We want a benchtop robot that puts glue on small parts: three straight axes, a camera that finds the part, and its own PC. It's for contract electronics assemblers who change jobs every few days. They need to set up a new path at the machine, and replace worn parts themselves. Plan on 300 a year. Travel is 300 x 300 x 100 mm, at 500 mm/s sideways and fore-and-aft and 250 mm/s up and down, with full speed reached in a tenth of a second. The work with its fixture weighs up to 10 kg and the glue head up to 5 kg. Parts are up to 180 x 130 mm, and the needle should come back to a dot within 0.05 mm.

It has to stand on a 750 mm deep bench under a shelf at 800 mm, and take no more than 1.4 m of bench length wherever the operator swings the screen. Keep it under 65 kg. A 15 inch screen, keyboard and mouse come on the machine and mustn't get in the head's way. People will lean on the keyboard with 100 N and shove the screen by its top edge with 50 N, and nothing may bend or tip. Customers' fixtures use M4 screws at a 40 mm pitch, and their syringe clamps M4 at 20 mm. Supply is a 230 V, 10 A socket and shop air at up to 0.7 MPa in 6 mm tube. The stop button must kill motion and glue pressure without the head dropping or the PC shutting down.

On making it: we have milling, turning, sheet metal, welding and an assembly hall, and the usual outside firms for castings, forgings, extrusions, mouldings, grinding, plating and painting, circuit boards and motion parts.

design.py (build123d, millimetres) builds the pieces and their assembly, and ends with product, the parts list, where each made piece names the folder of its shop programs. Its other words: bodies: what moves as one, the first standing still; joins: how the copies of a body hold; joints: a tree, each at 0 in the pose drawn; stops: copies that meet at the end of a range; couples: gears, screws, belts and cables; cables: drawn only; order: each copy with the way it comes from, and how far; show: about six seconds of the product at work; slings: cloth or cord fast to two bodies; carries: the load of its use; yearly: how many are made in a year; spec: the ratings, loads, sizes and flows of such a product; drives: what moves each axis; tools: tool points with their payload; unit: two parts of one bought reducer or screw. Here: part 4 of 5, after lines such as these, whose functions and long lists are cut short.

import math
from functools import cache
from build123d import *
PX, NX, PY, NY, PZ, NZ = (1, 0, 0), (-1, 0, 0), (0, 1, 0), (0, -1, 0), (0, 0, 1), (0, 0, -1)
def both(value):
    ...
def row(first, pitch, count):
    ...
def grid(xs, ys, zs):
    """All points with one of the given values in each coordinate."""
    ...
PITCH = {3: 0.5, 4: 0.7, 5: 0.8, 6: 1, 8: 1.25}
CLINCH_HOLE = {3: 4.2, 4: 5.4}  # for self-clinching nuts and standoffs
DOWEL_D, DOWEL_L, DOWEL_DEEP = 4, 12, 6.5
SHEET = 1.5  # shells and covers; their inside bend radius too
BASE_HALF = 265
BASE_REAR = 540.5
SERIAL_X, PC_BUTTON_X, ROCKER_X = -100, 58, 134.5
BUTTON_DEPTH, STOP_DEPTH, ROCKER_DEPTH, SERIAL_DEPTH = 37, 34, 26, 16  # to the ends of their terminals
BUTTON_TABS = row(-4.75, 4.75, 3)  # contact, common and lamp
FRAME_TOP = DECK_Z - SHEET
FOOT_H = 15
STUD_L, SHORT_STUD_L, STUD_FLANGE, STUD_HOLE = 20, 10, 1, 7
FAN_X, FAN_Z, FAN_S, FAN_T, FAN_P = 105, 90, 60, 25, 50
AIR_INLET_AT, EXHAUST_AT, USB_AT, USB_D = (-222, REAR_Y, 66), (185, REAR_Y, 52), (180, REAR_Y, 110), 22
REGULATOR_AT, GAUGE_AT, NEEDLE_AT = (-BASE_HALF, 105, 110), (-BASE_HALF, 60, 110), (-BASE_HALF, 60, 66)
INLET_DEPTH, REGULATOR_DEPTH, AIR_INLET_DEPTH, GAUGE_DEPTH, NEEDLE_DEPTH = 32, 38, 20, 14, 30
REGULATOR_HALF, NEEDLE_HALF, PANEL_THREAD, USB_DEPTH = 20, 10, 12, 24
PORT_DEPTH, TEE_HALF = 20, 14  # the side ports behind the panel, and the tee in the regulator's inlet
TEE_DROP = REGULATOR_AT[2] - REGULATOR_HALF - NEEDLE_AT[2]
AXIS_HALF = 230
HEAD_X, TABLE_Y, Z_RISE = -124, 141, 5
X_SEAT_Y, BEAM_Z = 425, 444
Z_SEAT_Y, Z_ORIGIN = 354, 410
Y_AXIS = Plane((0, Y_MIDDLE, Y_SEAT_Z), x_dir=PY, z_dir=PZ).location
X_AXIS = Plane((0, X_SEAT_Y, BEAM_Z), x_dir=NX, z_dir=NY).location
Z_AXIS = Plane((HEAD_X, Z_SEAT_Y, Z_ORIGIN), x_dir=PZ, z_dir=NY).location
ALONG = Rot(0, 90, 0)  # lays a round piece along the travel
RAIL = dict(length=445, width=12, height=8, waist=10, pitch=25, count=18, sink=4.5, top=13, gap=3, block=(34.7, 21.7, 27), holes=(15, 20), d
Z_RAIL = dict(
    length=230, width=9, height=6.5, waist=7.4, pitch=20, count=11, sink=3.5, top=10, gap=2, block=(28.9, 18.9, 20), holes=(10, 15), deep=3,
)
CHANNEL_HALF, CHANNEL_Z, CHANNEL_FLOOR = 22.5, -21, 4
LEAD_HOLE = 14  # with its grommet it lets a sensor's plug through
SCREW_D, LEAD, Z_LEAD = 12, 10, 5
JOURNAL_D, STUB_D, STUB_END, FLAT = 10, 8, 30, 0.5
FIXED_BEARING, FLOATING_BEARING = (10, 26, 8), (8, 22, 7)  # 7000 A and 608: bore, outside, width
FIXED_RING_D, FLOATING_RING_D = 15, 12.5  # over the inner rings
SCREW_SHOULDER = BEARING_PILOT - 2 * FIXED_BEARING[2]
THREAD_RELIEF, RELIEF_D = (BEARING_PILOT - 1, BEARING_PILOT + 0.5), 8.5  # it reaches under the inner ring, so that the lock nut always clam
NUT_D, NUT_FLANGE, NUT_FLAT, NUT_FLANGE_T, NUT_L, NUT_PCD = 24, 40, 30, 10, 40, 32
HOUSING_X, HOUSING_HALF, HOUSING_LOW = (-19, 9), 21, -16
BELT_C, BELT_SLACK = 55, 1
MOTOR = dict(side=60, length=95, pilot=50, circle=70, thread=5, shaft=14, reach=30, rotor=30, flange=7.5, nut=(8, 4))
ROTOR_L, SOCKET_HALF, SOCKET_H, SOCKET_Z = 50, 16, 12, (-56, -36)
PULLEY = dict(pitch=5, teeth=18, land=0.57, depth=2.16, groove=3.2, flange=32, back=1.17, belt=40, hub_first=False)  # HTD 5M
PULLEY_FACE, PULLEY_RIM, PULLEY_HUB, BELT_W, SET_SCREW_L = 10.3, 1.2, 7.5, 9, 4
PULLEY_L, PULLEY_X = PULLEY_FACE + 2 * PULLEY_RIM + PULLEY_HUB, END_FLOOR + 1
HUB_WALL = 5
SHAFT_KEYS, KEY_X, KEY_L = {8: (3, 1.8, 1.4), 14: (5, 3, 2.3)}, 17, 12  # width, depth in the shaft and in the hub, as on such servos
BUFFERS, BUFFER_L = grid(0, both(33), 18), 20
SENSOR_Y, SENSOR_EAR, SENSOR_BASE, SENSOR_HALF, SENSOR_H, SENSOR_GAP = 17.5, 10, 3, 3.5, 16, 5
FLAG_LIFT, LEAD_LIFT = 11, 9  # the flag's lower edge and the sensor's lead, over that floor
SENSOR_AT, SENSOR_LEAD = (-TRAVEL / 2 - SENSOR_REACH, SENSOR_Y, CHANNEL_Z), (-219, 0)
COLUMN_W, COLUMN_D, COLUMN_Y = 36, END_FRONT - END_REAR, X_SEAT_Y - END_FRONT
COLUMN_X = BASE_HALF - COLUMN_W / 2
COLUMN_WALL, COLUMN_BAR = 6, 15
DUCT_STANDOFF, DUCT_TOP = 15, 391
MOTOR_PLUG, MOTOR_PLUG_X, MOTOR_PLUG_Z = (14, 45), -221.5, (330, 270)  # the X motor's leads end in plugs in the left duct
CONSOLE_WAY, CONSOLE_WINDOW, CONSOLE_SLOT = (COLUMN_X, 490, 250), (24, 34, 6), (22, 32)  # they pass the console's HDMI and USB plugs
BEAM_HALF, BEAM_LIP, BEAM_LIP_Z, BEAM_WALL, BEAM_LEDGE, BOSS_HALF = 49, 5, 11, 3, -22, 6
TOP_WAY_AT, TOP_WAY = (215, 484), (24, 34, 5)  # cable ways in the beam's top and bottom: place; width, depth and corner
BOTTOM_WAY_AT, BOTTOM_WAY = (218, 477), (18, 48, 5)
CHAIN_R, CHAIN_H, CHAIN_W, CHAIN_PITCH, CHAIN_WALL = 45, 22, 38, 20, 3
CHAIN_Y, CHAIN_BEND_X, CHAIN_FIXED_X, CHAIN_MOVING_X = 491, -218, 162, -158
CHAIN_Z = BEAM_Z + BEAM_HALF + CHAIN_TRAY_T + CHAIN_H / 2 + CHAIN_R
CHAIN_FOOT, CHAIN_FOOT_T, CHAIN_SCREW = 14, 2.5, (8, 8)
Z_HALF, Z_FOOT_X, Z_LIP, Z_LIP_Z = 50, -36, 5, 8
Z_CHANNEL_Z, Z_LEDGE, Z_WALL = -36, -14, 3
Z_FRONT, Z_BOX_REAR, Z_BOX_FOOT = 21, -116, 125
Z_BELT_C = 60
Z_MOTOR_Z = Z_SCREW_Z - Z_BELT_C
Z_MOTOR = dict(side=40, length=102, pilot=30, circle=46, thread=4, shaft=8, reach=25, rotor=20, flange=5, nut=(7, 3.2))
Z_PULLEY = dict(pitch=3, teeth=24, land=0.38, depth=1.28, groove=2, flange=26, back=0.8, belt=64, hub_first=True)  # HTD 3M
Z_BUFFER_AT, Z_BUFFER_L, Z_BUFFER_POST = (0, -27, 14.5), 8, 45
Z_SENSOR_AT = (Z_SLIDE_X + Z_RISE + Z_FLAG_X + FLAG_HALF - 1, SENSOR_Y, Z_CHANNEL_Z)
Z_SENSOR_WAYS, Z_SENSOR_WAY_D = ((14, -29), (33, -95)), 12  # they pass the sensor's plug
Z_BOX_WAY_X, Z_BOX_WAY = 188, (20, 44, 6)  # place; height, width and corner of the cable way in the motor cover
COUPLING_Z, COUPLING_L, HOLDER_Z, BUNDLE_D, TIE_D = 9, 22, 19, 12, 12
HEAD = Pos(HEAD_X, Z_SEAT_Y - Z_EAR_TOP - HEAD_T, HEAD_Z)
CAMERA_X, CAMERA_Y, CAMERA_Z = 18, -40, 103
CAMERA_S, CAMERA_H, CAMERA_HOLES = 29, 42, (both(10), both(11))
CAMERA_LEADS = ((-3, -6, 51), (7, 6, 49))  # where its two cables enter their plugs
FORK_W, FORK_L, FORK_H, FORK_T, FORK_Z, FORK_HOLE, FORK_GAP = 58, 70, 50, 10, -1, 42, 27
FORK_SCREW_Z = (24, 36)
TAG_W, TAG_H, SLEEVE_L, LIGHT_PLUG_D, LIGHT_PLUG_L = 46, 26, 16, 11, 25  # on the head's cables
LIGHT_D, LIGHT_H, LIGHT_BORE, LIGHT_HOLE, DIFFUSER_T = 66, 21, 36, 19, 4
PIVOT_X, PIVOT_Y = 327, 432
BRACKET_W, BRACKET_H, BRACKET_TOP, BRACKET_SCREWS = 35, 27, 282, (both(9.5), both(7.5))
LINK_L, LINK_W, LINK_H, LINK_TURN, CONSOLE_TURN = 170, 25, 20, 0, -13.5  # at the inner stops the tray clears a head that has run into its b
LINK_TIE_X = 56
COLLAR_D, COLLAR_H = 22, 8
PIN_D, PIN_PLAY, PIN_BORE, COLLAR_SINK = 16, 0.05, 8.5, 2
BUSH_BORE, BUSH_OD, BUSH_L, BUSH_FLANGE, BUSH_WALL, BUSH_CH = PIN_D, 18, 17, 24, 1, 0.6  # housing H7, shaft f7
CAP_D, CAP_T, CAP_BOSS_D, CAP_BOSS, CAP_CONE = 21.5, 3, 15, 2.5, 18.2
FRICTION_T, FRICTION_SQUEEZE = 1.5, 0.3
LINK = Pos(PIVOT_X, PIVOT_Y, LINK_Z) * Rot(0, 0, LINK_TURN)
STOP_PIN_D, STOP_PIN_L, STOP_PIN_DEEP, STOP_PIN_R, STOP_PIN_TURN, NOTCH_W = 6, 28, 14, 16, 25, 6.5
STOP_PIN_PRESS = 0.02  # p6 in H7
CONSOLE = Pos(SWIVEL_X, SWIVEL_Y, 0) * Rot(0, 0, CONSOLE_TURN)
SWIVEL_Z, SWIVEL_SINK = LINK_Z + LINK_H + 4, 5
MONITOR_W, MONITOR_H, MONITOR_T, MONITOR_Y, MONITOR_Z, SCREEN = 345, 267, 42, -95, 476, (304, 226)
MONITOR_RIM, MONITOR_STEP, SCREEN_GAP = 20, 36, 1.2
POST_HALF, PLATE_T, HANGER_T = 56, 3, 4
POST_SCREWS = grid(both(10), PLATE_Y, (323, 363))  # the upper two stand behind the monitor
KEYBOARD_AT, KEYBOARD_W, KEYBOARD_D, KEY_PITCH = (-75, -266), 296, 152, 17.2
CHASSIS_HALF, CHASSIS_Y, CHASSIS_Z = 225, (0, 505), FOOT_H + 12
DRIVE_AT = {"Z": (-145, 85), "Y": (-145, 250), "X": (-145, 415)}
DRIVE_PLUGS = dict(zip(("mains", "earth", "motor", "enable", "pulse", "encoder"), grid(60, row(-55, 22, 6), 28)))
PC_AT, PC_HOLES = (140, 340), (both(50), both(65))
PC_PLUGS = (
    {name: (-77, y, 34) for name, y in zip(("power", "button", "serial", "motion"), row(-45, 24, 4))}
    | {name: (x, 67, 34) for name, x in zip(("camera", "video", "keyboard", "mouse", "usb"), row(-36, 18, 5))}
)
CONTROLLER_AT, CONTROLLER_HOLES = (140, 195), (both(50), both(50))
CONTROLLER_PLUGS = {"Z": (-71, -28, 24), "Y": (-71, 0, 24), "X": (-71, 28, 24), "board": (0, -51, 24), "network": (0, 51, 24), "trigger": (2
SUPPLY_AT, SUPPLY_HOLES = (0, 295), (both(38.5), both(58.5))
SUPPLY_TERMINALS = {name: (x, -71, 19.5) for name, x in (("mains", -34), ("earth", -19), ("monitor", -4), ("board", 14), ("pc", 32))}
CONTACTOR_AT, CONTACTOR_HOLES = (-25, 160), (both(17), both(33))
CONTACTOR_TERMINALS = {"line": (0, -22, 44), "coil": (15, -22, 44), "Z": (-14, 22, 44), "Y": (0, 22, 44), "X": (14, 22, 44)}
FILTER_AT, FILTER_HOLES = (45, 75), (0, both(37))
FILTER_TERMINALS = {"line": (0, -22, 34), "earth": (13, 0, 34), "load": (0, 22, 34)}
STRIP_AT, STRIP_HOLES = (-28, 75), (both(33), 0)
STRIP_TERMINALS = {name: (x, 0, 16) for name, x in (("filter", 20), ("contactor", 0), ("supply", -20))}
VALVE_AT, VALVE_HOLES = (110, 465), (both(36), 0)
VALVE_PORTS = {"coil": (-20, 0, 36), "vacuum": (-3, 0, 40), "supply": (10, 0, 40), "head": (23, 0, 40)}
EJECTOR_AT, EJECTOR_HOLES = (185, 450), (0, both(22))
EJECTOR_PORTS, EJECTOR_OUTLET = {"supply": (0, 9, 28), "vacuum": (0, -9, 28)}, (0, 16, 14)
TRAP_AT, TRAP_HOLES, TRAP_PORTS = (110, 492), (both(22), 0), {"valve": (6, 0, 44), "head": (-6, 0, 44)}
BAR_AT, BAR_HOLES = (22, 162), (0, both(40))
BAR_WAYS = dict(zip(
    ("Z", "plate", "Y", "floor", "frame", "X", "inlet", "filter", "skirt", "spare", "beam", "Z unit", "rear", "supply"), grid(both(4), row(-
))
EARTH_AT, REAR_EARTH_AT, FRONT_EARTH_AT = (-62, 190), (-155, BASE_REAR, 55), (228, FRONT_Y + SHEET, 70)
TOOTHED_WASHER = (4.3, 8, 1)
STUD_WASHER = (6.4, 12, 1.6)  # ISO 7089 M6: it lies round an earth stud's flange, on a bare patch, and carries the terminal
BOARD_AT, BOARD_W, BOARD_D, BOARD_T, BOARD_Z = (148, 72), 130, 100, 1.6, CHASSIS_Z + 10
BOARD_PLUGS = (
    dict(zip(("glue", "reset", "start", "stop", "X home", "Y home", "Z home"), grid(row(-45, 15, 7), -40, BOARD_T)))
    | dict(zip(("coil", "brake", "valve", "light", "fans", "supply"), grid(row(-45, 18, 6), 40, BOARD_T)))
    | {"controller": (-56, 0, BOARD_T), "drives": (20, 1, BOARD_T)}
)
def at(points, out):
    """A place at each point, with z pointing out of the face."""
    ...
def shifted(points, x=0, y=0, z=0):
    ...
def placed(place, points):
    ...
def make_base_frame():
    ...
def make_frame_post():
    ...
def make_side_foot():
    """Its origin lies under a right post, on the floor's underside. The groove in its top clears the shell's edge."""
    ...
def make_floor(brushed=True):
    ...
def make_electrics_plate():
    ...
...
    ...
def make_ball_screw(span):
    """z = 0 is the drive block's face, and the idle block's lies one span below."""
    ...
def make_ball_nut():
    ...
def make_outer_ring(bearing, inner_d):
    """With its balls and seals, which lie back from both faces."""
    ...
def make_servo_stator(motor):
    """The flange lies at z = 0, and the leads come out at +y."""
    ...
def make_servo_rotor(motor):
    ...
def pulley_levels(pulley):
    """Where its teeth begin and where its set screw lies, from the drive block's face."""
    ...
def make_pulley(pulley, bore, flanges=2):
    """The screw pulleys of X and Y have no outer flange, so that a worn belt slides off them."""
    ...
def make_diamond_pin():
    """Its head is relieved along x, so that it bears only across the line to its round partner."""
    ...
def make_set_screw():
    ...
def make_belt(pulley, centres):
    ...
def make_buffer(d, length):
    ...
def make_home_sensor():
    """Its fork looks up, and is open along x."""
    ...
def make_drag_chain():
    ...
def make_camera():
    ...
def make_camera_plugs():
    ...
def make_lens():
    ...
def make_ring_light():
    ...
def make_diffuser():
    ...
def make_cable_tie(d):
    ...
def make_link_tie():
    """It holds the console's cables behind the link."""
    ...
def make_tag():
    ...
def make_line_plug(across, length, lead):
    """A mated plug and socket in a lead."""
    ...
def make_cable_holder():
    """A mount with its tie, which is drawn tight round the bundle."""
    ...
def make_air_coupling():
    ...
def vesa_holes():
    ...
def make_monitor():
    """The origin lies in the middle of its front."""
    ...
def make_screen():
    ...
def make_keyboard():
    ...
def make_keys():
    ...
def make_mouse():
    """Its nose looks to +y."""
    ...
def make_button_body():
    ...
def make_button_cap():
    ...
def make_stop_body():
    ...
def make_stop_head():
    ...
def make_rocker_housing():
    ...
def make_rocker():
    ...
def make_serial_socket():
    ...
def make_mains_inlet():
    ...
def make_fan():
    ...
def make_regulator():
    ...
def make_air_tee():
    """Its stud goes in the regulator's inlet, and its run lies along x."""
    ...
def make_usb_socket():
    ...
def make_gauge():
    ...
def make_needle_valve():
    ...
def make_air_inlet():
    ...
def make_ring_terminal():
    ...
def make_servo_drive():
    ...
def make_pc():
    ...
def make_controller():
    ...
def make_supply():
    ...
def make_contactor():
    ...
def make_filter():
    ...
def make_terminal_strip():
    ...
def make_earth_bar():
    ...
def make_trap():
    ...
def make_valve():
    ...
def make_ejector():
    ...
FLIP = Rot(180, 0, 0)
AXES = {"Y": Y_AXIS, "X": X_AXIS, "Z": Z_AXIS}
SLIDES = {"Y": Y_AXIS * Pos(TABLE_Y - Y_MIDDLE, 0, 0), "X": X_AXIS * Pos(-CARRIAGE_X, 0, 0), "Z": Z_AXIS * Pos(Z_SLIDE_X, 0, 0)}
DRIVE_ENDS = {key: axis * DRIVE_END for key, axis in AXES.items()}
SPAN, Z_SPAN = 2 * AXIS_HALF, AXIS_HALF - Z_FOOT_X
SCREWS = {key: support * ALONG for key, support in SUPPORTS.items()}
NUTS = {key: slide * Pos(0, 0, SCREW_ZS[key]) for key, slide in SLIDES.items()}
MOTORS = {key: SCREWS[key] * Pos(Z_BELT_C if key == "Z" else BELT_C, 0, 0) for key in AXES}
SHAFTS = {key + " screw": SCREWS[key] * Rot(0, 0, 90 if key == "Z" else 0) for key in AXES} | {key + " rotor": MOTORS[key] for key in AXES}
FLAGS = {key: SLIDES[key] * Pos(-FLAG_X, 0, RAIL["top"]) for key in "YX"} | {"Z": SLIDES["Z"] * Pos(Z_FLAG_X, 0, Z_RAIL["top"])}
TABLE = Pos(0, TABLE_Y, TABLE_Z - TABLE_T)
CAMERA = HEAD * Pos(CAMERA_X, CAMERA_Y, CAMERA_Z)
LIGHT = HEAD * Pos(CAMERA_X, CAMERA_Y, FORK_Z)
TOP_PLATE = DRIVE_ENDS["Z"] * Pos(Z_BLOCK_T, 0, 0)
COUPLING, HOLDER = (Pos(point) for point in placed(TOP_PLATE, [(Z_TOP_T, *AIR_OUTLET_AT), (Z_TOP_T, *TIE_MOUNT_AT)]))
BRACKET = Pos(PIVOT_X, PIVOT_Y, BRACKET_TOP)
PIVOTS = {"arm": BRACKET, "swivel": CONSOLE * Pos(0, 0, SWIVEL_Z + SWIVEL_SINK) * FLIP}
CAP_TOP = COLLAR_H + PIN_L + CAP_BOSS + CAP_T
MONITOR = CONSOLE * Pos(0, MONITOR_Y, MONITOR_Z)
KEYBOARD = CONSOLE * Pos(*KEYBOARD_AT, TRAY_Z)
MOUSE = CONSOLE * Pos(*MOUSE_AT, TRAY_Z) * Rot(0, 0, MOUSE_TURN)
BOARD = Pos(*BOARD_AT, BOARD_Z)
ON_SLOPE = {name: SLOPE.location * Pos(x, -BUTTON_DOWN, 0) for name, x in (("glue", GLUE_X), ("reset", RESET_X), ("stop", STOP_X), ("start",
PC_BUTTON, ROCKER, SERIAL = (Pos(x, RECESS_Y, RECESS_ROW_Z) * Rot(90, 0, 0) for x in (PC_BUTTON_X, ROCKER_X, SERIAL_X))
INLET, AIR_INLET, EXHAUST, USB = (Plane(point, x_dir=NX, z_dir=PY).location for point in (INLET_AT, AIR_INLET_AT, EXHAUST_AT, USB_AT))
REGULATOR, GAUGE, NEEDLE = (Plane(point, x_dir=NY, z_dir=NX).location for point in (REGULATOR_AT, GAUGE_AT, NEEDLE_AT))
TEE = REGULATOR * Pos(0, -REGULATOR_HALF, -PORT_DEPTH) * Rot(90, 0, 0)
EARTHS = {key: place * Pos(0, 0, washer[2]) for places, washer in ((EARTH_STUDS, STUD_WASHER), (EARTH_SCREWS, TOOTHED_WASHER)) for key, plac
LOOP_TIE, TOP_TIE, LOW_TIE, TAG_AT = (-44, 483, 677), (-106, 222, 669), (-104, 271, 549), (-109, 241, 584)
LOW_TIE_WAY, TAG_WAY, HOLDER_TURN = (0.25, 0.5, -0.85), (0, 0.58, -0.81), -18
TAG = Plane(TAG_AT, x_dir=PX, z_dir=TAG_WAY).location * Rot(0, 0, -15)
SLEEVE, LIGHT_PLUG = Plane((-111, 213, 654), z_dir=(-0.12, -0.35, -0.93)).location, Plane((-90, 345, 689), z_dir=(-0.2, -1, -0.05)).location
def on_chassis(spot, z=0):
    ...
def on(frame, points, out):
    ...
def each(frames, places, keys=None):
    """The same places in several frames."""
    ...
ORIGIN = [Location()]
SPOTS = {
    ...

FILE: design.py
    "Light screw": {"all": on(HEAD, shifted(LIGHT_SCREWS, z=-4), PZ)},
    "Light bracket screw": {"all": on(HEAD, grid(CAMERA_X, -FORK_T, FORK_SCREW_Z), NY)},
    "Cable tie": {"top": at([TOP_TIE], (-0.1, -0.7, -0.7)) + [Pos(LOOP_TIE) * Rot(0, -38, 180)], "low": at([LOW_TIE], LOW_TIE_WAY)},
    # arm and console
    "Bracket screw": {"all": at(shifted(grid(BASE_HALF - COLUMN_WALL, *BRACKET_SCREWS), y=PIVOT_Y, z=BRACKET_TOP - BRACKET_H / 2), NX)},
    "Pivot pin": each(PIVOTS, ORIGIN),
    "Stop pin": {key: on(LINK, [Vector(point) - Vector(out) * STOP_PIN_DEEP], out) for key, (point, out) in stop_pins().items()},
    "Pivot bush": each(PIVOTS, [Pos(0, 0, COLLAR_H + BUSH_WALL) * Rot(180, 0, 0)]),
    "Friction washer": each(PIVOTS, [Pos(0, 0, COLLAR_H + BUSH_L)]),
    "Pivot cap": each(PIVOTS, [Pos(0, 0, CAP_TOP)]),
    "Pivot screw, thread lock": each(PIVOTS, [Pos(0, 0, CAP_TOP - 0.14)]),
    "Post plate screw": {"all": on(CONSOLE, POST_SCREWS, NY)},
    "Monitor screw": {"all": on(MONITOR, shifted(vesa_holes(), y=PLATE_T), PY)},
}
SPOTS |= {
    name: SPOTS[like]
    for name, like in (
        ("Foot stud", "Foot"), ("Fixed bearing inner ring", "Fixed bearing"), ("Floating bearing inner ring", "Floating bearing"),
        ("Servo rotor", "Servo"), ("Motor pulley", "Servo"), ("Screw pulley", "Ball screw"), ("Belt", "Ball screw"),
    )
}


def spots(name):
    return [place for places in SPOTS[name].values() for place in places]


def copies(name, *keys):
    """The names of a piece's copies: all of them, or those under the given keys."""
    if name not in SPOTS:
        return [f"{name}-1"]
    owners = [key for key, places in SPOTS[name].items() for _ in places]
    return [f"{name}-{k}" for k, key in enumerate(owners, 1) if key in keys or not keys]


def copy(name, *keys):
    return copies(name, *keys)[0]


# ---------------------------------------------------------------- cables and air lines

BEND_DIAMETERS, WIRE_D, PIN_PITCH = 3.5, 1.4, 2  # single wires are AWG 24, for JST PH and XH contacts
CHAIN_ROW = 3.2  # two rows of cables lie this far from the chain's middle
LANE_SHIFT = 3  # in the beam's top window they lie this far in front of their lanes
LANES = {  # each line's place in the right duct, its lane in the drag chain, and its row there
    "earth": ((223, 497), 501, -1), "motor": ((221.5, 490.5), 495, -1), "encoder": ((222, 478.5), 488, -1), "brake": ((223, 471), 482.5, -1),
    "home": ((223, 466.5), 478, -1), "air": ((218, 496.5), 496.5, 1), "camera": ((219, 484), 490, 1), "trigger": ((218.5, 473.5), 483.5, 1),
    "light": ((218.5, 468), 478.5, 1),
}


def station(body, point, way):
    return [body, [round(v, 2) for v in Vector(point)], [round(v, 3) for v in Vector(way).normalized()]]


def route(body, corners, d):
    """Straight runs between the corners, joined by bends."""
    points = [Vector(corner) for corner in corners]
    ways = [(b - a).normalized() for a, b in zip(points, points[1:])]
    stations = [station(body, points[0], ways[0])]
    for point, before, after in zip(points[1:], ways, ways[1:]):
        lead = d * max(BEND_DIAMETERS * math.tan(math.radians(before.get_angle(after)) / 2), 1)
        stations += [station(body, point - before * lead, before), station(body, point + after * lead, after)]
    return stations + [station(body, points[-1], ways[-1])]


def curve(stops, first, last, across=0, up=0):
    """A free curve through (body, point) stops, or one that runs beside it in a bundle."""
    points = [Vector(point) for _, point in stops]
    ways = [Vector(first), *[(b - a).normalized() + (c - b).normalized() for a, b, c in zip(points, points[1:], points[2:])], Vector(last)]
    stations, side = [], Vector(PY)
    for (body, _), point, way in zip(stops, points, (way.normalized() for way in ways)):
        side = (side - way * side.dot(way)).normalized()
        stations.append(station(body, point + side * across + way.cross(side) * up, way))
    return stations


def fixed(body, points, frame=Location()):
    return [(body, point) for point in placed(frame, points)]


def cable(d, through, finish="black rubber"):
    return {"d": d, "finish": finish, "through": through}


def wire(d, corners, finish="grey plastic"):
    return cable(d, route("frame", corners, d), finish)


def plug(spot, table, name):
    return placed(on_chassis(spot), [table[name]])[0]


def drive_plug(key, name):
    return plug(DRIVE_AT[key], DRIVE_PLUGS, name)


def board_plug(name):
    return placed(BOARD, [BOARD_PLUGS[name]])[0]


def rise(point, z):
    return [point, (*point[:2], z)]


def drop(point, z):
    return rise(point, z)[::-1]


def arch(d, start, end, z, finish="grey plastic"):
    return wire(d, rise(start, z) + drop(end, z), finish)


def behind(place, depth, run, x=0, y=0):
    """From a panel part's terminals, straight back."""
    return placed(place, [(x, y, -depth), (x, y, -depth - run)])


def to_chain(d, start, z, name):
    """From a unit in the base up the right duct, through the beam and along the drag chain."""
    duct, y, side = LANES[name]
    radius, way = CHAIN_R + side * CHAIN_ROW, (TOP_WAY_AT[0] + 1.5 - side * CHAIN_ROW, y - LANE_SHIFT)
    corners = rise(start, z) + [(*duct, z), (*duct, BEAM_Z - 25), (*way, BEAM_Z + 25), (*way, CHAIN_Z - radius)]
    corners += grid((CHAIN_FIXED_X + CHAIN_FOOT, CHAIN_FIXED_X), y, CHAIN_Z - radius)
    bend = [
        station("frame", (CHAIN_BEND_X, y, CHAIN_Z - radius), NX),
        station("frame", (CHAIN_BEND_X - radius, y, CHAIN_Z), PZ),
        station("carriage", (CHAIN_BEND_X, y, CHAIN_Z + radius), PX),
    ]
    return route("frame", corners, d) + bend


def to_z_box(d, start, z, name, corners, finish="black rubber"):
    y, top = LANES[name][1], CHAIN_Z + CHAIN_R - CHAIN_ROW
    return cable(d, to_chain(d, start, z, name) + route("carriage", [(CHAIN_MOVING_X - 10, y, top), (corners[0][0], y, top), *corners], d), finish)


def z_socket(x):
    return [(HEAD_X + x, Z_SEAT_Y - Z_MOTOR_Z + Z_MOTOR["side"] / 2 + SOCKET_H, CHAIN_Z + CHAIN_R - CHAIN_ROW)]


def z_sensor_way():
    """Up inside the motor cover, across the belt's room and down to the sensor."""
    front, rear = (SENSOR_Y, Z_CHANNEL_Z + LEAD_LIFT), Z_SENSOR_WAYS[1]
    inside = placed(DRIVE_ENDS["Z"], [(-22, *rear), (21, *rear), (21, *front), (Z_SENSOR_AT[0] + SENSOR_HALF - AXIS_HALF, *front)])
    return [(HEAD_X - 18, 456, CHAIN_Z + CHAIN_R - CHAIN_ROW), *inside]


def straight_through(stations, place, length):
    """The station that lies nearest to a plug, tag or sleeve becomes a straight run through it."""
    k = min(range(len(stations)), key=lambda k: math.dist(stations[k][1], tuple(place.position)))
    return stations[:k] + [station(stations[k][0], point, way_of(place, PZ)) for point in placed(place, grid(0, 0, both(length / 2)))] + stations[k + 1 :]


def over_z_unit(d, start, z, name, across, up, rest, last, carries):
    """The bundle that arches over the Z unit and hangs down its front."""
    # The holder grips it. From there it bows forward to the head, 375 long to the low tie, which is 300 away at the bottom of the stroke
    y, top = LANES[name][1], CHAIN_Z + CHAIN_R + CHAIN_ROW
    holder = placed(HOLDER, [(0, 0, HOLDER_Z)])[0]
    loop = [
        (-108, 485, 602), (-66, 485, 593), (-39, 485, 610), (-30, 485, 640), LOOP_TIE, (-68, 472, 695), holder, (-93, 400, 703),
        (-101, 330, 699), (-105, 262, 688), TOP_TIE,
    ]
    bundle = curve(fixed("carriage", loop), PX, way_of(SPOTS["Cable tie"]["top"][0], PZ), across, up)
    free = curve([("carriage", bundle[-1][1]), *fixed("head", rest)], bundle[-1][2], last)
    return cable(d, to_chain(d, start, z, name) + [station("carriage", (CHAIN_MOVING_X, y, top), PX)] + straight_through(bundle + free[1:], *carries))


def to_console(d, start, z, x, y, rest, last):
    """Up the right column, in a loop behind the arm bracket, which lets the arm swing, and through the tie on the link."""
    way_x, way_y, way_z = CONSOLE_WAY
    inside = route("frame", rise(start, z) + [(way_x + x, way_y + y, z), (way_x + x, way_y + y, way_z - x), (BASE_HALF + 8, way_y + y, way_z - x)], d)
    loop = [(BASE_HALF + 8, way_y, way_z), (298, 489, 252), (321, 479, 267), (340, 459, 290)]
    bundle = curve(fixed("frame", loop) + fixed("arm", grid((34, LINK_TIE_X), LINK_W / 2 + 6, 7), LINK), PX, way_of(LINK, PX), y, -x)
    free = curve([("arm", bundle[-1][1]), *rest], way_of(LINK, PX), last)
    return cable(d, inside + bundle[1:] + free[1:])


def way_of(frame, way):
    return (frame * Pos(way)).position - frame.position


def sensor_lead(key):
    x, y = SENSOR_LEAD
    return placed(AXES[key], shifted([(SENSOR_AT[0] - SENSOR_HALF, SENSOR_Y, 0), (x + 6, SENSOR_Y, 0), (x - 1.5, y + 1.5, 0)], z=CHANNEL_Z + LEAD_LIFT))


def motor_lead(key, x, end):
    reach = MOTOR_PLUG_X + AXIS_HALF if key == "X" else 30 - end
    return placed(MOTORS[key], grid(x, MOTOR["side"] / 2 + SOCKET_H / 2, (end, -reach)))


def motor_plug(x, z):
    return Pos(*motor_lead("X", x, SOCKET_Z[1])[-1][:2], z)


def parted_at(place, lead):
    """A lead with a plug in it is two cables, which end in the plug's two halves."""
    stations, middle = lead["through"], tuple(place.position)
    k = min(range(1, len(stations)), key=lambda k: math.dist(middle, tuple((Vector(stations[k - 1][1]) + Vector(stations[k][1])) / 2)))
    body, _, way = stations[k]
    before, after = (station(body, place.position + Vector(way) * gap, way) for gap in both(1))
    return [lead | {"through": stations[:k] + [before]}, lead | {"through": [after] + stations[k:]}]


def x_motor_cable(d, x, name, plug_z, z):
    lead, place = motor_lead("X", x, SOCKET_Z[1]), motor_plug(x, plug_z)
    down = placed(place, grid(0, 0, both(MOTOR_PLUG[1] / 2)[::-1]))
    return parted_at(place, wire(d, lead + down + [(*lead[-1][:2], z)] + drop(drive_plug("X", name), z), "black rubber"))


def y_motor_cable(d, x, name):
    lead = motor_lead("Y", x, SOCKET_Z[0])
    return wire(d, lead + drop(drive_plug("Y", name), lead[0][2]), "black rubber")


def twin(corners):
    """A red and a black wire, side by side."""
    return [wire(WIRE_D, shifted(corners, x), finish) for x, finish in zip(both(PIN_PITCH / 2), ("red plastic", "black plastic"))]


def button_wires(place, run, way, lit):
    """Contact and common of a push button, and the feed of its lamp if it is lit."""
    colours = ("red plastic", "black plastic", "yellow plastic")[: 2 + lit]
    pins = row((1 - len(colours)) * PIN_PITCH / 2, PIN_PITCH, len(colours))
    return [wire(WIRE_D, behind(place, BUTTON_DEPTH, run, tab) + shifted(way, x), finish) for tab, x, finish in zip(BUTTON_TABS, pins, colours)]


def to_board(name, z):
    return [(ON_SLOPE[name].position.X, 5, z)] + drop(board_plug(name), z)


def fan_wires(x, z):
    """Each fan has its own pair of pins in the socket."""
    pins = shifted([board_plug("fans")], math.copysign(PIN_PITCH, x))[0]
    return twin(rise(pins, z) + [(x, 440, z), (x, 480, 134)] + drop((x, BASE_REAR - FAN_T / 2, FAN_Z + FAN_S / 2), 134))


def earth_lead(key, run=13):
    return placed(EARTHS[key], [(0, -16, 2.6), (0, -16 - run, 2.6)])


def earth_wire(way, z, corners):
    """From a terminal along its corners, up or down to a height, and across to its own way on the earth bar."""
    level = [(*corners[-1][:2], z)] * (abs(corners[-1][2] - z) > 1)
    return wire(3, corners + level + drop(plug(BAR_AT, BAR_WAYS, way), z), "green plastic")


def all_cables():
    usb, io = placed(CAMERA, CAMERA_LEADS)
    beam_earth, skirt_earth, z_earth = earth_lead("beam earth", 14), earth_lead("front earth"), earth_lead("Z earth", 26)
    x_home, y_home = sensor_lead("X"), sensor_lead("Y")
    socket_z = MONITOR_Z - MONITOR_H / 2 + MONITOR_STEP
    socket_y = MONITOR_Y + (MONITOR_RIM + MONITOR_T) / 2 - 2
    key_y = KEYBOARD_AT[1] + KEYBOARD_D / 2
    contactor = {name: plug(CONTACTOR_AT, CONTACTOR_TERMINALS, name) for name in CONTACTOR_TERMINALS}
    controller = {name: plug(CONTROLLER_AT, CONTROLLER_PLUGS, name) for name in CONTROLLER_PLUGS}
    supply = {name: placed(on_chassis(SUPPLY_AT, SHEET), [point])[0] for name, point in SUPPLY_TERMINALS.items()}
    strip = {name: plug(STRIP_AT, STRIP_TERMINALS, name) for name in STRIP_TERMINALS}
    valve = {name: plug(VALVE_AT, VALVE_PORTS, name) for name in VALVE_PORTS}
    pc = {name: plug(PC_AT, PC_PLUGS, name) for name in PC_PLUGS}
    ejector = {name: plug(EJECTOR_AT, EJECTOR_PORTS, name) for name in EJECTOR_PORTS}
    trap = {name: plug(TRAP_AT, TRAP_PORTS, name) for name in TRAP_PORTS}
    outlet = placed(on_chassis(EJECTOR_AT), [EJECTOR_OUTLET, Vector(EJECTOR_OUTLET) + (0, 15, 0)])
    tee_rear, tee_front = placed(TEE, grid(both(TEE_HALF), 0, TEE_DROP))
    light_way = [
        (-104, 218, 637), (-111, 247, 587), (-103, 273, 551), (-82, 273, 534), (-60, 260, 512), (-56, 255, 470), (-68, 250, 412), (-83, 229, 381),
        (-97, 228, 363), placed(LIGHT, [(3, -LIGHT_D / 2, -5)])[0],
    ]
    air_loop = [(-130, LANES["air"][1], CHAIN_Z + CHAIN_R + CHAIN_ROW), (-90, 494, 612), (-60, 476, 634), (-46, 455, 664), (-39, 410, 685)]
    socket, tube = placed(COUPLING, grid((COUPLING_L + 2, COUPLING_L - 10), 0, COUPLING_Z)), "clear"
    return [
        # mains
        wire(
            6, behind(INLET, INLET_DEPTH, 30, 7, 3) + [(-200, 420, 112), (-200, -14, 112), (60, -14, 50)] + behind(ROCKER, ROCKER_DEPTH, 24, -5, -5.5)[::-1]
        ),
        wire(6, behind(ROCKER, ROCKER_DEPTH, 30, 5, 5.5) + [(ROCKER_X + 5, -7, 92)] + drop(plug(FILTER_AT, FILTER_TERMINALS, "line"), 92)),
        arch(6, plug(FILTER_AT, FILTER_TERMINALS, "load"), strip["filter"], 85),
        arch(6, strip["contactor"], contactor["line"], 96),
        arch(6, strip["supply"], supply["mains"], 103),
        *[arch(6, contactor[key], drive_plug(key, "mains"), z) for key, z in (("Z", 99), ("Y", 95), ("X", 94))],
        # earth
        earth_wire("inlet", 107, behind(INLET, INLET_DEPTH, 14, 0, 7)),
        *[earth_wire(key, z, [drive_plug(key, "earth")]) for key, z in (("Z", 83), ("Y", 108), ("X", 103))],
        earth_wire("filter", 78, [plug(FILTER_AT, FILTER_TERMINALS, "earth")]),
        earth_wire("supply", 72, [supply["earth"]]),
        earth_wire("plate", 94, earth_lead("earth")),
        earth_wire("rear", 84, earth_lead("rear earth") + [(REAR_EARTH_AT[0], 500, 84)]),
        earth_wire("floor", 107, earth_lead("floor earth")),
        earth_wire("frame", 104, earth_lead("frame earth")),
        earth_wire("skirt", 96, skirt_earth + [(FRONT_EARTH_AT[0], 0, skirt_earth[1][2])]),
        earth_wire("beam", 121, beam_earth + [(beam_earth[1][0], 463.5, beam_earth[1][2])]),
        to_z_box(3, plug(BAR_AT, BAR_WAYS, "Z unit"), 97, "earth", [(HEAD_X + 18, 461, CHAIN_Z + CHAIN_R - CHAIN_ROW), *z_earth[::-1]], "green plastic"),
        # 24 V and signals
        arch(4, supply["board"], board_plug("supply"), 69),
        arch(4, supply["pc"], pc["power"], 79),
        arch(5, board_plug("controller"), controller["board"], 74),
        arch(5, controller["network"], pc["motion"], 84),
        *[arch(5, controller[key], drive_plug(key, "pulse"), z) for key, z in (("Z", 114), ("Y", 79), ("X", 103))],
        *[arch(4, shifted([board_plug("drives")], x)[0], drive_plug(key, "enable"), z) for key, x, z in (("Z", -6, 108), ("Y", 0, 109), ("X", 6, 104))],
        arch(4, board_plug("coil"), contactor["coil"], 92),
        *twin(rise(board_plug("valve"), 92) + drop(valve["coil"], 92)),
        *fan_wires(FAN_X, 92),
        *fan_wires(-FAN_X, 108),
        *[
            lead
            for name, z in (("glue", 112), ("reset", 76), ("start", 70))
            for lead in button_wires(ON_SLOPE[name], 10, to_board(name, z), name == "start")
        ],
        wire(4, behind(ON_SLOPE["stop"], STOP_DEPTH, 10) + to_board("stop", 82)),
        *button_wires(PC_BUTTON, 6, [(76, 0, 124)] + drop(pc["button"], 124), True),
        wire(4, behind(SERIAL, SERIAL_DEPTH, 20) + [(SERIAL_X, 0, 118), (-66, 240, 118)] + drop(pc["serial"], 118)),
        wire(4, behind(USB, USB_DEPTH, 20) + drop(pc["usb"], USB_AT[2])),
        # Y and X
        y_motor_cable(6, -6, "motor"),
        y_motor_cable(5, 6, "encoder"),
        wire(3, y_home + [(*y_home[-1][:2], 87)] + drop(board_plug("Y home"), 87)),
        *x_motor_cable(6, -6, "motor", MOTOR_PLUG_Z[0], 92),
        *x_motor_cable(5, 6, "encoder", MOTOR_PLUG_Z[1], 89),
        wire(3, x_home + [(x_home[-1][0], 458.5, x_home[-1][2]), (x_home[-1][0], 458.5, 129)] + drop(board_plug("X home"), 129)),
        # through the drag chain
        to_z_box(6, drive_plug("Z", "motor"), 120, "motor", z_socket(9)),
        to_z_box(5, drive_plug("Z", "encoder"), 114, "encoder", z_socket(-1)),
        to_z_box(3, board_plug("brake"), 112, "brake", z_socket(-10)),
        to_z_box(3, board_plug("Z home"), 114, "home", z_sensor_way()),
        over_z_unit(
            6, pc["camera"], 104, "camera", 3, 0,
            [SLEEVE.position, (-115, 209, 624), (-120, 232, 589), (-115, 255, 565), (-106, 270, 547), usb], NZ, (SLEEVE, SLEEVE_L),
        ),
        over_z_unit(
            4.5, controller["trigger"], 99, "trigger", -2.6, -2.4,
            [(-101, 211, 636), TAG_AT, (-102, 268, 548), io], NZ, (TAG, TAG_H),
        ),
        *parted_at(LIGHT_PLUG, over_z_unit(3.5, board_plug("light"), 116, "light", -2.6, 2.4, light_way, (-0.2, 1, 0), (LIGHT_PLUG, LIGHT_PLUG_L))),
        cable(
            4,
            to_chain(4, trap["head"], 105, "air")
            + curve(fixed("carriage", [*air_loop, socket[0]]), PX, NX)
            + [station("carriage", socket[1], NX)],
            tube,
        ),
        # console
        to_console(
            5,
            pc["video"],
            83,
            2.4,
            2.4,
            fixed("arm", [(130, 22, 4)], LINK) + fixed(
                "console", [(15, 25, 290), (58, -15, 287), (96, -45, 310), (103, socket_y, 350), (103, socket_y, socket_z)], CONSOLE
            ),
            PZ,
        ),
        to_console(
            4,
            supply["monitor"],
            89,
            2.4,
            -2.4,
            fixed("arm", [(130, 16, 6)], LINK) + fixed(
                "console", [(14, 20, 295), (55, -17, 292), (91, -45, 313), (96, socket_y, 350), (96, socket_y, socket_z)], CONSOLE
            ),
            PZ,
        ),
        to_console(
            3,
            pc["keyboard"],
            93,
            -2.4,
            -2.4,
            fixed("arm", [(74, 17, 18), (77, 5, 27), (72, -13, 23), (69, -20, 4), (69, -22, -45)], LINK)
            + fixed("console", [(-90, -58, 200), (-82, -95, 192), (-74, -128, 240), (-72, -148, 278), (-72, -168, 285), (-72, key_y, 276)], CONSOLE),
            way_of(CONSOLE, (0, -1, -0.3)),
        ),
        to_console(
            3,
            pc["mouse"],
            89,
            -2.4,
            2.4,
            fixed("arm", [(130, 21, 13)], LINK)
            + fixed("console", [(14, 24, 302), (50, -15, 308), (66, -62, 310), (102, -168, 286)], CONSOLE)
            + fixed("console", [(0, 48, 10)], MOUSE),
            way_of(MOUSE, (0, -1, -0.1)),
        ),
        # air
        wire(6, behind(AIR_INLET, AIR_INLET_DEPTH, 330) + shifted([tee_rear], y=30) + [tee_rear], tube),
        wire(4, behind(REGULATOR, REGULATOR_DEPTH, 20, 0, 12) + drop(valve["supply"], REGULATOR_AT[2] + 12), tube),
        wire(4, behind(GAUGE, GAUGE_DEPTH, 15) + placed(REGULATOR, [(REGULATOR_HALF, 0, -GAUGE_DEPTH - 15)]), tube),
        wire(4, [tee_front] + placed(NEEDLE, [(-NEEDLE_HALF, 0, -PORT_DEPTH)]), tube),
        wire(4, behind(NEEDLE, NEEDLE_DEPTH, 17) + [(NEEDLE_AT[0] + NEEDLE_DEPTH + 17, NEEDLE_AT[1], 98)] + drop(ejector["supply"], 98), tube),
        arch(4, ejector["vacuum"], valve["vacuum"], 93, tube),
        arch(4, valve["head"], trap["valve"], 92, tube),
        wire(6, outlet + behind(EXHAUST, AIR_INLET_DEPTH, 15)[::-1], tube),
    ]


if __name__ == "__main__":
    frame_post = make_frame_post()
    side_foot = make_side_foot()
    supply_strap = make_supply_strap()
    side_hatch = make_side_hatch()
    drive_block = make_drive_block()
    idle_block = make_idle_block()
    fixed_support = make_fixed_support()
    nut_housing = make_nut_housing()
    home_flag = make_home_flag()
    column_strip = make_column_strip()
    cable_duct = make_cable_duct()
    end_cover = make_end_cover()
    pivot_pin = make_pivot_pin()
    pivot_cap = make_pivot_cap()
    foot = make_foot()
    foot_stud = make_foot_stud()
    weld_stud = make_weld_stud(STUD_L)
    short_weld_stud = make_weld_stud(SHORT_STUD_L)
    shell_nut = make_clinch_nut(4)
    clinch_nut = make_clinch_nut(3)
    duct_standoff = make_standoff(3, DUCT_STANDOFF)
    dowel = make_dowel(DOWEL_D, DOWEL_L)
    stop_pin = make_dowel(STOP_PIN_D + STOP_PIN_PRESS, STOP_PIN_L)
    diamond_pin = make_diamond_pin()
    set_screw = make_set_screw()
    shaft_key = make_key(STUB_D)
    motor_key = make_key(MOTOR["shaft"])
    motor_nut = make_square_nut(MOTOR)
    z_motor_nut = make_square_nut(Z_MOTOR)
    rail = make_rail(RAIL)
    rail_block = make_guide_block(RAIL)
    z_rail = make_rail(Z_RAIL)
    z_rail_block = make_guide_block(Z_RAIL)
    ball_screw = make_ball_screw(SPAN)
    ball_nut = make_ball_nut()
    fixed_bearing = make_outer_ring(FIXED_BEARING, FIXED_RING_D)
    floating_bearing = make_outer_ring(FLOATING_BEARING, FLOATING_RING_D)
    lock_nut = make_lock_nut()
    circlip = make_circlip()
    servo = make_servo_stator(MOTOR)
    servo_rotor = make_servo_rotor(MOTOR)
    screw_pulley = make_pulley(PULLEY, STUB_D, 1)
    motor_pulley = make_pulley(PULLEY, MOTOR["shaft"])
    z_pulley = make_pulley(Z_PULLEY, STUB_D)
    belt = make_belt(PULLEY, BELT_C)
    buffer = make_buffer(10, BUFFER_L)
    z_buffer = make_buffer(9, Z_BUFFER_L)
    home_sensor = make_home_sensor()
    cable_tie = make_cable_tie(TIE_D)
    pivot_bush = make_bush()
    sensor_grommet = make_grommet(LEAD_HOLE, CHANNEL_FLOOR)
    duct_trim = make_edge_trim(BOTTOM_WAY, BEAM_WALL)
    push_button = make_button_body()
    button_cap = make_button_cap()
    lit_button_cap = make_button_cap()
    fan = make_fan()
    earth_terminal = make_ring_terminal()
    servo_drive = make_servo_drive()
    assembly = Compound(
        children=[
            Location() * make_base_frame(),  # Base frame-1
            *[spot * frame_post for spot in spots("Frame post")],  # Frame post
            *[spot * side_foot for spot in spots("Side foot")],  # Side foot
            Location() * make_floor(),  # Floor-1
            Location() * make_electrics_plate(),  # Electrics plate-1
            *[spot * supply_strap for spot in spots("Supply strap")],  # Supply strap
            Location() * make_right_shell(),  # Right shell-1
            Location() * make_left_shell(),  # Left shell-1
            *[spot * side_hatch for spot in spots("Side hatch")],  # Side hatch
            Location() * make_centre_deck(),  # Centre deck-1
            Location() * make_control_panel(),  # Control panel-1
            Location() * make_front_skirt(),  # Front skirt-1
            Location() * make_recess_panel(),  # Recess panel-1
            Location() * make_rear_panel(),  # Rear panel-1
            BOARD * make_io_board(),  # IO board-1
            *[spot * drive_block for spot in spots("Drive block")],  # Drive block
            *[spot * idle_block for spot in spots("Idle block")],  # Idle block
            *[spot * fixed_support for spot in spots("Fixed support")],  # Fixed support
            *[spot * nut_housing for spot in spots("Nut housing")],  # Nut housing
            *[spot * home_flag for spot in spots("Home flag")],  # Home flag
            FLAGS["Z"] * make_z_home_flag(),  # Z home flag-1
            Y_AXIS * make_y_bed(),  # Y bed-1
            DRIVE_ENDS["Y"] * make_belt_guard(),  # Belt guard-1
            SLIDES["Y"] * make_y_saddle(),  # Y saddle-1
            TABLE * make_table(),  # Table-1
            Location() * make_y_cover(),  # Y cover-1
            Pos(-COLUMN_X, COLUMN_Y, FRAME_TOP) * make_left_column(),  # Left column-1
            Pos(COLUMN_X, COLUMN_Y, FRAME_TOP) * make_right_column(),  # Right column-1
            *[spot * column_strip for spot in spots("Column strip")],  # Column strip
            *[spot * cable_duct for spot in spots("Cable duct")],  # Cable duct
            X_AXIS * make_x_beam(),  # X beam-1
            X_AXIS * make_motor_hatch(),  # Motor hatch-1
            X_AXIS * make_beam_cover(),  # Beam cover-1
            *[spot * end_cover for spot in spots("End cover")],  # End cover
            Location() * make_chain_tray(),  # Chain tray-1
            SLIDES["X"] * make_x_carriage(),  # X carriage-1
            Z_AXIS * make_z_body(),  # Z body-1
            DRIVE_ENDS["Z"] * make_z_drive_block(),  # Z drive block-1
            TOP_PLATE * make_z_top_plate(),  # Z top plate-1
            Z_AXIS * Pos(Z_FOOT_X, 0, 0) * make_z_bottom_plate(),  # Z bottom plate-1
            SLIDES["Z"] * make_z_slide(),  # Z slide-1
            Z_AXIS * make_z_cover(),  # Z cover-1
            Z_AXIS * make_z_motor_cover(),  # Z motor cover-1
            Z_AXIS * make_chain_bracket(),  # Chain bracket-1
            HEAD * make_head_plate(),  # Head plate-1

            HEAD * make_camera_plate(),  # Camera plate-1
            HEAD * make_camera_block(),  # Camera block-1
            HEAD * make_light_bracket(),  # Light bracket-1
            BRACKET * make_arm_bracket(),  # Arm bracket-1
            LINK * make_arm_link(),  # Arm link-1
            CONSOLE * Pos(0, 0, SWIVEL_Z) * Rot(0, 0, 90) * FLIP * make_swivel_block(),  # Swivel block-1
            *[spot * pivot_pin for spot in spots("Pivot pin")],  # Pivot pin
            *[spot * pivot_cap for spot in spots("Pivot cap")],  # Pivot cap
            CONSOLE * make_monitor_plate(),  # Monitor plate-1
            CONSOLE * make_tray_hanger(),  # Tray hanger-1
            CONSOLE * make_keyboard_tray(),  # Keyboard tray-1
            *[spot * foot for spot in spots("Foot")],  # Foot
            *[spot * foot_stud for spot in spots("Foot stud")],  # Foot stud
            *[spot * weld_stud for spot in spots("Weld stud")],  # Weld stud
            *[spot * short_weld_stud for spot in spots("Short weld stud")],  # Short weld stud
            *[spot * shell_nut for spot in spots("Shell nut")],  # Shell nut
            *[spot * clinch_nut for spot in spots("Clinch nut")],  # Clinch nut
            *[spot * make_nut(4, 7, 4.6, 10) for spot in spots("Flange nut")],  # Flange nut
            *[spot * make_ring(3, CLINCH_HOLE[3], CHASSIS_Z - FOOT_H) for spot in spots("Plate standoff")],  # Plate standoff
            *[spot * make_ring(3, CLINCH_HOLE[3], BOARD_Z - CHASSIS_Z) for spot in spots("Board standoff")],  # Board standoff
            *[spot * duct_standoff for spot in spots("Duct standoff")],  # Duct standoff
            *[spot * dowel for spot in spots("Dowel")],  # Dowel
            *[spot * diamond_pin for spot in spots("Diamond pin")],  # Diamond pin
            *[spot * set_screw for spot in spots("Set screw")],  # Set screw
            *[spot * shaft_key for spot in spots("Shaft key")],  # Shaft key
            *[spot * motor_key for spot in spots("Motor key")],  # Motor key
            *[spot * motor_nut for spot in spots("Motor nut")],  # Motor nut
            *[spot * z_motor_nut for spot in spots("Z motor nut")],  # Z motor nut
            *[spot * stop_pin for spot in spots("Stop pin")],  # Stop pin
            *[spot * rail for spot in spots("Rail")],  # Rail
            *[spot * rail_block for spot in spots("Rail block")],  # Rail block
            *[spot * z_rail for spot in spots("Z rail")],  # Z rail
            *[spot * z_rail_block for spot in spots("Z rail block")],  # Z rail block
            *[spot * ball_screw for spot in spots("Ball screw")],  # Ball screw
            *[spot * ball_nut for spot in spots("Ball nut")],  # Ball nut
            SHAFTS["Z screw"] * make_ball_screw(Z_SPAN),  # Z ball screw-1
            NUTS["Z"] * ALONG * make_ball_nut(),  # Z ball nut-1
            *[spot * fixed_bearing for spot in spots("Fixed bearing")],  # Fixed bearing
            *[spot * make_ring(FIXED_BEARING[0], FIXED_RING_D, FIXED_BEARING[2]) for spot in spots("Fixed bearing inner ring")],  # Fixed bearing inner ring
            *[spot * floating_bearing for spot in spots("Floating bearing")],  # Floating bearing
            *[spot * make_ring(FLOATING_BEARING[0], FLOATING_RING_D, FLOATING_BEARING[2]) for spot in spots("Floating bearing inner ring")],  # Floating bearing inner ring
            *[spot * lock_nut for spot in spots("Lock nut")],  # Lock nut
            *[spot * circlip for spot in spots("Circlip")],  # Circlip
            *[spot * servo for spot in spots("Servo")],  # Servo
            *[spot * servo_rotor for spot in spots("Servo rotor")],  # Servo rotor
            MOTORS["Z"] * Rot(0, 0, -90) * make_servo_stator(Z_MOTOR),  # Z servo-1
            SHAFTS["Z rotor"] * make_servo_rotor(Z_MOTOR),  # Z servo rotor-1
            *[spot * screw_pulley for spot in spots("Screw pulley")],  # Screw pulley
            *[spot * motor_pulley for spot in spots("Motor pulley")],  # Motor pulley
            *[spot * z_pulley for spot in spots("Z pulley")],  # Z pulley
            *[spot * belt for spot in spots("Belt")],  # Belt
            SCREWS["Z"] * make_belt(Z_PULLEY, Z_BELT_C),  # Z belt-1
            *[spot * buffer for spot in spots("Buffer")],  # Buffer
            *[spot * z_buffer for spot in spots("Z buffer")],  # Z buffer
            spots("Buffer post")[0] * make_standoff(4, Z_BUFFER_POST),  # Buffer post-1
            *[spot * home_sensor for spot in spots("Home sensor")],  # Home sensor
            Pos(CHAIN_BEND_X, CHAIN_Y, CHAIN_Z) * make_drag_chain(),  # Drag chain-1
            CAMERA * make_camera(),  # Camera-1
            CAMERA * make_camera_plugs(),  # Camera plugs-1
            CAMERA * Pos(0, 0, -CAMERA_H / 2) * make_lens(),  # Lens-1
            LIGHT * make_ring_light(),  # Ring light-1
            LIGHT * make_diffuser(),  # Ring light diffuser-1
            *[spot * cable_tie for spot in spots("Cable tie")],  # Cable tie
            LINK * make_link_tie(),  # Link tie-1
            TAG * make_tag(),  # Cable tag-1
            SLEEVE * Pos(0, 0, -SLEEVE_L / 2) * make_ring(6.4, 7.4, SLEEVE_L),  # Cable sleeve-1
            LIGHT_PLUG * make_line_plug(LIGHT_PLUG_D, LIGHT_PLUG_L, 3.5),  # Light plug-1
            motor_plug(-6, MOTOR_PLUG_Z[0]) * make_line_plug(*MOTOR_PLUG, 6),  # Motor plug-1
            motor_plug(6, MOTOR_PLUG_Z[1]) * make_line_plug(*MOTOR_PLUG, 5),  # Encoder plug-1
            HOLDER * Rot(0, 0, HOLDER_TURN) * make_cable_holder(),  # Cable holder-1
            COUPLING * make_air_coupling(),  # Air coupling-1
            *[spot * pivot_bush for spot in spots("Pivot bush")],  # Pivot bush
            *[spot * make_ring(PIN_D, CAP_D, FRICTION_T) for spot in spots("Friction washer")],  # Friction washer
            Z_AXIS * Pos(Z_BOX_WAY_X, 0, Z_BOX_REAR) * make_edge_trim(Z_BOX_WAY, SHEET),  # Edge trim-1
            Pos(*TOP_WAY_AT, BEAM_Z + BEAM_HALF) * FLIP * make_edge_trim(TOP_WAY, BEAM_WALL),  # Chain trim-1
            *[spot * duct_trim for spot in spots("Duct trim")],  # Duct trim
            Pos(BASE_HALF, *CONSOLE_WAY[1:]) * ALONG * FLIP * make_edge_trim(CONSOLE_WINDOW, COLUMN_WALL),  # Grommet-1
            *[spot * sensor_grommet for spot in spots("Sensor grommet")],  # Sensor grommet
            MONITOR * make_monitor(),  # Monitor-1
            MONITOR * make_screen(),  # Monitor screen-1
            KEYBOARD * make_keyboard(),  # Keyboard-1
            KEYBOARD * make_keys(),  # Keyboard keys-1
            MOUSE * make_mouse(),  # Mouse-1
            *[spot * push_button for spot in spots("Push button")],  # Push button
            *[spot * make_nut(19, 22, 3) for spot in spots("Button nut")],  # Button nut
            *[spot * button_cap for spot in spots("Button cap")],  # Button cap
            *[spot * lit_button_cap for spot in spots("Lit button cap")],  # Lit button cap
            ON_SLOPE["stop"] * make_stop_body(),  # Emergency stop-1
            ON_SLOPE["stop"] * make_stop_head(),  # Emergency stop head-1
            ON_SLOPE["stop"] * Pos(0, 0, -SHEET - 4) * make_nut(16, 19, 4),  # Emergency stop nut-1
            ROCKER * make_rocker_housing(),  # Mains switch-1
            ROCKER * make_rocker(),  # Mains switch rocker-1
            SERIAL * make_serial_socket(),  # Serial socket-1
            INLET * make_mains_inlet(),  # Mains inlet-1
            *[spot * fan for spot in spots("Fan")],  # Fan
            REGULATOR * make_regulator(),  # Air regulator-1
            REGULATOR * make_nut(20, 24, 5),  # Air regulator nut-1
            GAUGE * make_gauge(),  # Pressure gauge-1
            GAUGE * Pos(0, 0, -SHEET - 4) * make_nut(PANEL_THREAD, 15, 4),  # Pressure gauge nut-1
            NEEDLE * make_needle_valve(),  # Needle valve-1
            NEEDLE * make_nut(PANEL_THREAD, 15, 4),  # Needle valve nut-1
            AIR_INLET * make_air_inlet(),  # Air inlet-1
            AIR_INLET * Pos(0, 0, -SHEET - 4) * make_nut(14, 17, 4),  # Air inlet nut-1
            EXHAUST * make_air_inlet(),  # Air exhaust-1
            EXHAUST * Pos(0, 0, -SHEET - 4) * make_nut(14, 17, 4),  # Air exhaust nut-1
            TEE * make_air_tee(),  # Air tee-1
            USB * make_usb_socket(),  # USB socket-1
            USB * Pos(0, 0, -SHEET - 4) * make_nut(USB_D, 26, 4),  # USB socket nut-1
            *[spot * make_ring(*STUD_WASHER) for spot in spots("Stud washer")],  # Stud washer
            *[spot * earth_terminal for spot in spots("Earth terminal")],  # Earth terminal
            *[spot * make_ring(*TOOTHED_WASHER) for spot in spots("Earth washer")],  # Earth washer
            *[spot * servo_drive for spot in spots("Servo drive")],  # Servo drive
            on_chassis(PC_AT) * make_pc(),  # Vision PC-1
            on_chassis(CONTROLLER_AT) * make_controller(),  # Motion controller-1
            on_chassis(SUPPLY_AT, SHEET) * make_supply(),  # Power supply-1
            on_chassis(CONTACTOR_AT) * make_contactor(),  # Contactor-1
            on_chassis(FILTER_AT) * make_filter(),  # Mains filter-1
            on_chassis(STRIP_AT) * make_terminal_strip(),  # Terminal strip-1
            on_chassis(VALVE_AT) * make_valve(),  # Dispensing valve-1
            on_chassis(EJECTOR_AT) * make_ejector(),  # Vacuum ejector-1
            on_chassis(TRAP_AT) * make_trap(),  # Fluid trap-1
            on_chassis(BAR_AT) * make_earth_bar(),  # Earth bar-1
            *[spot * make_flat_screw(8, 25) for spot in spots("Post screw")],  # Post screw
            *[spot * make_cap_screw(8, 16) for spot in spots("Floor screw")],  # Floor screw
            *[spot * make_pan_screw(4, 6) for spot in spots("Shell screw")],  # Shell screw
            *[spot * make_pan_screw(4, 8) for spot in spots("Earth screw")],  # Earth screw
            *[spot * make_pan_screw(3, 6) for spot in spots("Chassis screw")],  # Chassis screw
            *[spot * make_pan_screw(3, 4) for spot in spots("Supply screw")],  # Supply screw
            *[spot * make_pan_screw(4, 35) for spot in spots("Fan screw")],  # Fan screw
            *[spot * make_cap_screw(4, 12) for spot in spots("Support screw")],  # Support screw
            *[spot * make_cap_screw(4, 16) for spot in spots("Nut screw")],  # Nut screw
            *[spot * make_cap_screw(4, 12) for spot in spots("Housing screw")],  # Housing screw
            *[spot * make_cap_screw(3, 8) for spot in spots("Block screw")],  # Block screw
            *[spot * make_cap_screw(3, 8) for spot in spots("Rail screw")],  # Rail screw
            *[spot * make_button_screw(3, 8) for spot in spots("Flag screw")],  # Flag screw
            *[spot * make_button_screw(3, 6) for spot in spots("Sensor screw")],  # Sensor screw
            *[spot * make_cap_screw(6, 20) for spot in spots("End block screw")],  # End block screw
            *[spot * make_cap_screw(5, 25) for spot in spots("Motor screw")],  # Motor screw
            *[spot * make_cap_screw(6, 16) for spot in spots("Bed screw")],  # Bed screw
            *[spot * make_cap_screw(5, 12) for spot in spots("Table screw")],  # Table screw
            *[spot * make_cap_screw(6, 25) for spot in spots("Column screw")],  # Column screw
            *[spot * make_cap_screw(5, 110) for spot in spots("Bridge bolt")],  # Bridge bolt
            *[spot * make_flat_screw(3, 8) for spot in spots("Tray screw")],  # Tray screw
            *[spot * make_button_screw(3, 6) for spot in spots("Chain screw")],  # Chain screw
            *[spot * make_pan_screw(3, 6) for spot in spots("Cover screw")],  # Cover screw
            *[spot * make_cap_screw(5, 16) for spot in spots("Z body screw")],  # Z body screw
            *[spot * make_cap_screw(5, 16) for spot in spots("Z end screw")],  # Z end screw
            *[spot * make_cap_screw(4, 20) for spot in spots("Z motor screw")],  # Z motor screw
            *[spot * make_cap_screw(3, 10) for spot in spots("Top plate screw")],  # Top plate screw
            *[spot * make_pan_screw(3, 6) for spot in spots("Z cover screw, thread lock")],  # Z cover screw, thread lock
            *[spot * make_cap_screw(5, 12) for spot in spots("Head screw, thread lock")],  # Head screw, thread lock
            *[spot * make_cap_screw(3, 10) for spot in spots("Camera plate screw")],  # Camera plate screw
            *[spot * make_cap_screw(3, 8) for spot in spots("Camera block screw")],  # Camera block screw
            *[spot * make_cap_screw(3, 20) for spot in spots("Camera screw")],  # Camera screw
            *[spot * make_cap_screw(3, 10) for spot in spots("Light screw")],  # Light screw
            *[spot * make_cap_screw(4, 16) for spot in spots("Light bracket screw")],  # Light bracket screw
            *[spot * make_cap_screw(6, 16) for spot in spots("Bracket screw")],  # Bracket screw
            *[spot * make_flat_screw(8, 45) for spot in spots("Pivot screw, thread lock")],  # Pivot screw, thread lock
            *[spot * make_button_screw(6, 20) for spot in spots("Post plate screw")],  # Post plate screw
            *[spot * make_pan_screw(4, 10) for spot in spots("Monitor screw")],  # Monitor screw
        ]
    )

# ---------------------------------------------------------------- the product

AL, PROFILE, AL_SHEET = "aluminium 6061-T6", "aluminium 6063-T6", "aluminium 5052-H32"
STEEL, GALVANISED = "steel DC01", "galvanised steel DX51D"
HARD_AL, STRONG_SHEET, PIN_STEEL = "aluminium 7075-T6", "structural steel S355", "alloy steel 42CrMo4"  # for the arm, on which a hand may lean
PAINT, GREY_PAINT, ANODISED, BARE, ZINC = "#dcdcd4 paint", "#a9aaa6 paint", "anodised aluminium", "aluminium", "zinc steel"
BLACK, WHITE = "black plastic", "white plastic"
BODY = {"Y": "table", "X": "carriage", "Z": "head"}


def made(folder, material, finish):
    return {"folder": folder, "material": material, "finish": finish}


def unit(name, material, finish, grams, threads=(), **more):
    return {"bought": name, "material": material, "finish": finish, "grams": grams} | ({"threads": list(threads)} if threads else {}) | more


def thread(male, d, start, end, pitch=None):
    return {"male": male, "d": d, "pitch": pitch or PITCH[d], "from": list(start), "to": list(end)}


def axial(male, d, start, end, pitch=None):
    return [thread(male, d, (0, 0, start), (0, 0, end), pitch)]


def tapped(points, out, d, depth):
    return [thread(False, d, point, tuple(Vector(point) - Vector(out) * depth)) for point in points]


def guide(size, rail, grams):
    name = f"profile rail miniature {size} with two carriage blocks, {rail['length']} long"
    return unit(name, "bearing steel", "ground steel", grams[0]), unit(
        name, "bearing steel", "ground steel", grams[1], tapped(guide_block_holes(rail), PZ, 3, rail["deep"])
    )


def screw_set(lead, span, grams, preloaded=False):
    name = f"ball screw and nut {SCREW_D} x {lead}, thread {span + 1 + SCREW_SHOULDER} long, ends machined"
    if preloaded:
        name += ", light preload by oversize balls, no axial play"
    screw = axial(True, SCREW_D, -span - 1, SCREW_SHOULDER, lead) + axial(True, JOURNAL_D, PULLEY_X, THREAD_RELIEF[1], 1)
    return unit(name, "bearing steel", "bright steel", grams, screw), unit(
        name, "bearing steel", "grey steel", 137, axial(False, SCREW_D, HOUSING_X[1] + NUT_FLANGE_T - NUT_L, HOUSING_X[1] + NUT_FLANGE_T, lead)
    )


def servo_set(name, grams):
    name += ", keyed shaft, plain flange holes, leads with plugs"
    return unit(name, "aluminium", "black paint", grams[0]), unit(name, "steel", "bright steel", grams[1])


def square_nut(motor, grams):
    return unit(f"square nut DIN 557 M{motor['thread']}, zinc plated", "steel, class 5", ZINC, grams, axial(False, motor["thread"], 0, motor["nut"][1]))


def parallel_key(shaft, grams):
    width = SHAFT_KEYS[shaft][0]
    return unit(f"parallel key DIN 6885 A {width} x {width} x {KEY_L}", "steel C45", "bright steel", grams)


def edge_trim(size, wall, grams):
    return unit(f"rubber edge grommet for a {size[1]} x {size[0]} opening, {wall} mm panel", "rubber", "black rubber", grams)


def toothed_pulley(pulley, bore, grams, flanges="two flanges"):
    z = pulley_levels(pulley)[1]
    return unit(
        f"timing pulley HTD {pulley['pitch']}M, {pulley['teeth']} teeth, for a {BELT_W} mm belt, {flanges}, bore {bore} H7 with keyway and set screw",
        "aluminium 6061",
        "aluminium",
        grams,
        [thread(False, 4, (0, bore / 2, z), (0, bore / 2 + HUB_WALL, z))],
    )


def toothed_belt(pulley, grams):
    return unit(
        f"timing belt HTD {pulley['pitch']}M, {BELT_W} wide, endless, {pulley['belt'] * pulley['pitch']} long",
        "rubber",
        "black rubber",
        grams,
        flexible=True,
    )


def put(names, way=None, travel=0, **more):
    """One step of the order. A name without a number stands for all copies of that piece."""
    names = [names] if isinstance(names, str) else names
    listed = [one for name in names for one in ([name] if name[0] == "@" or name[-1].isdigit() else copies(name))]
    return {"put": listed} | ({"from": [round(v, 4) for v in way], "travel": travel} if way else {}) | more


def group(name, steps, way, travel, **more):
    return [{"group": name, "steps": steps}, put("@" + name, way, travel, **more)]


def back(way):
    return tuple(-v for v in way)
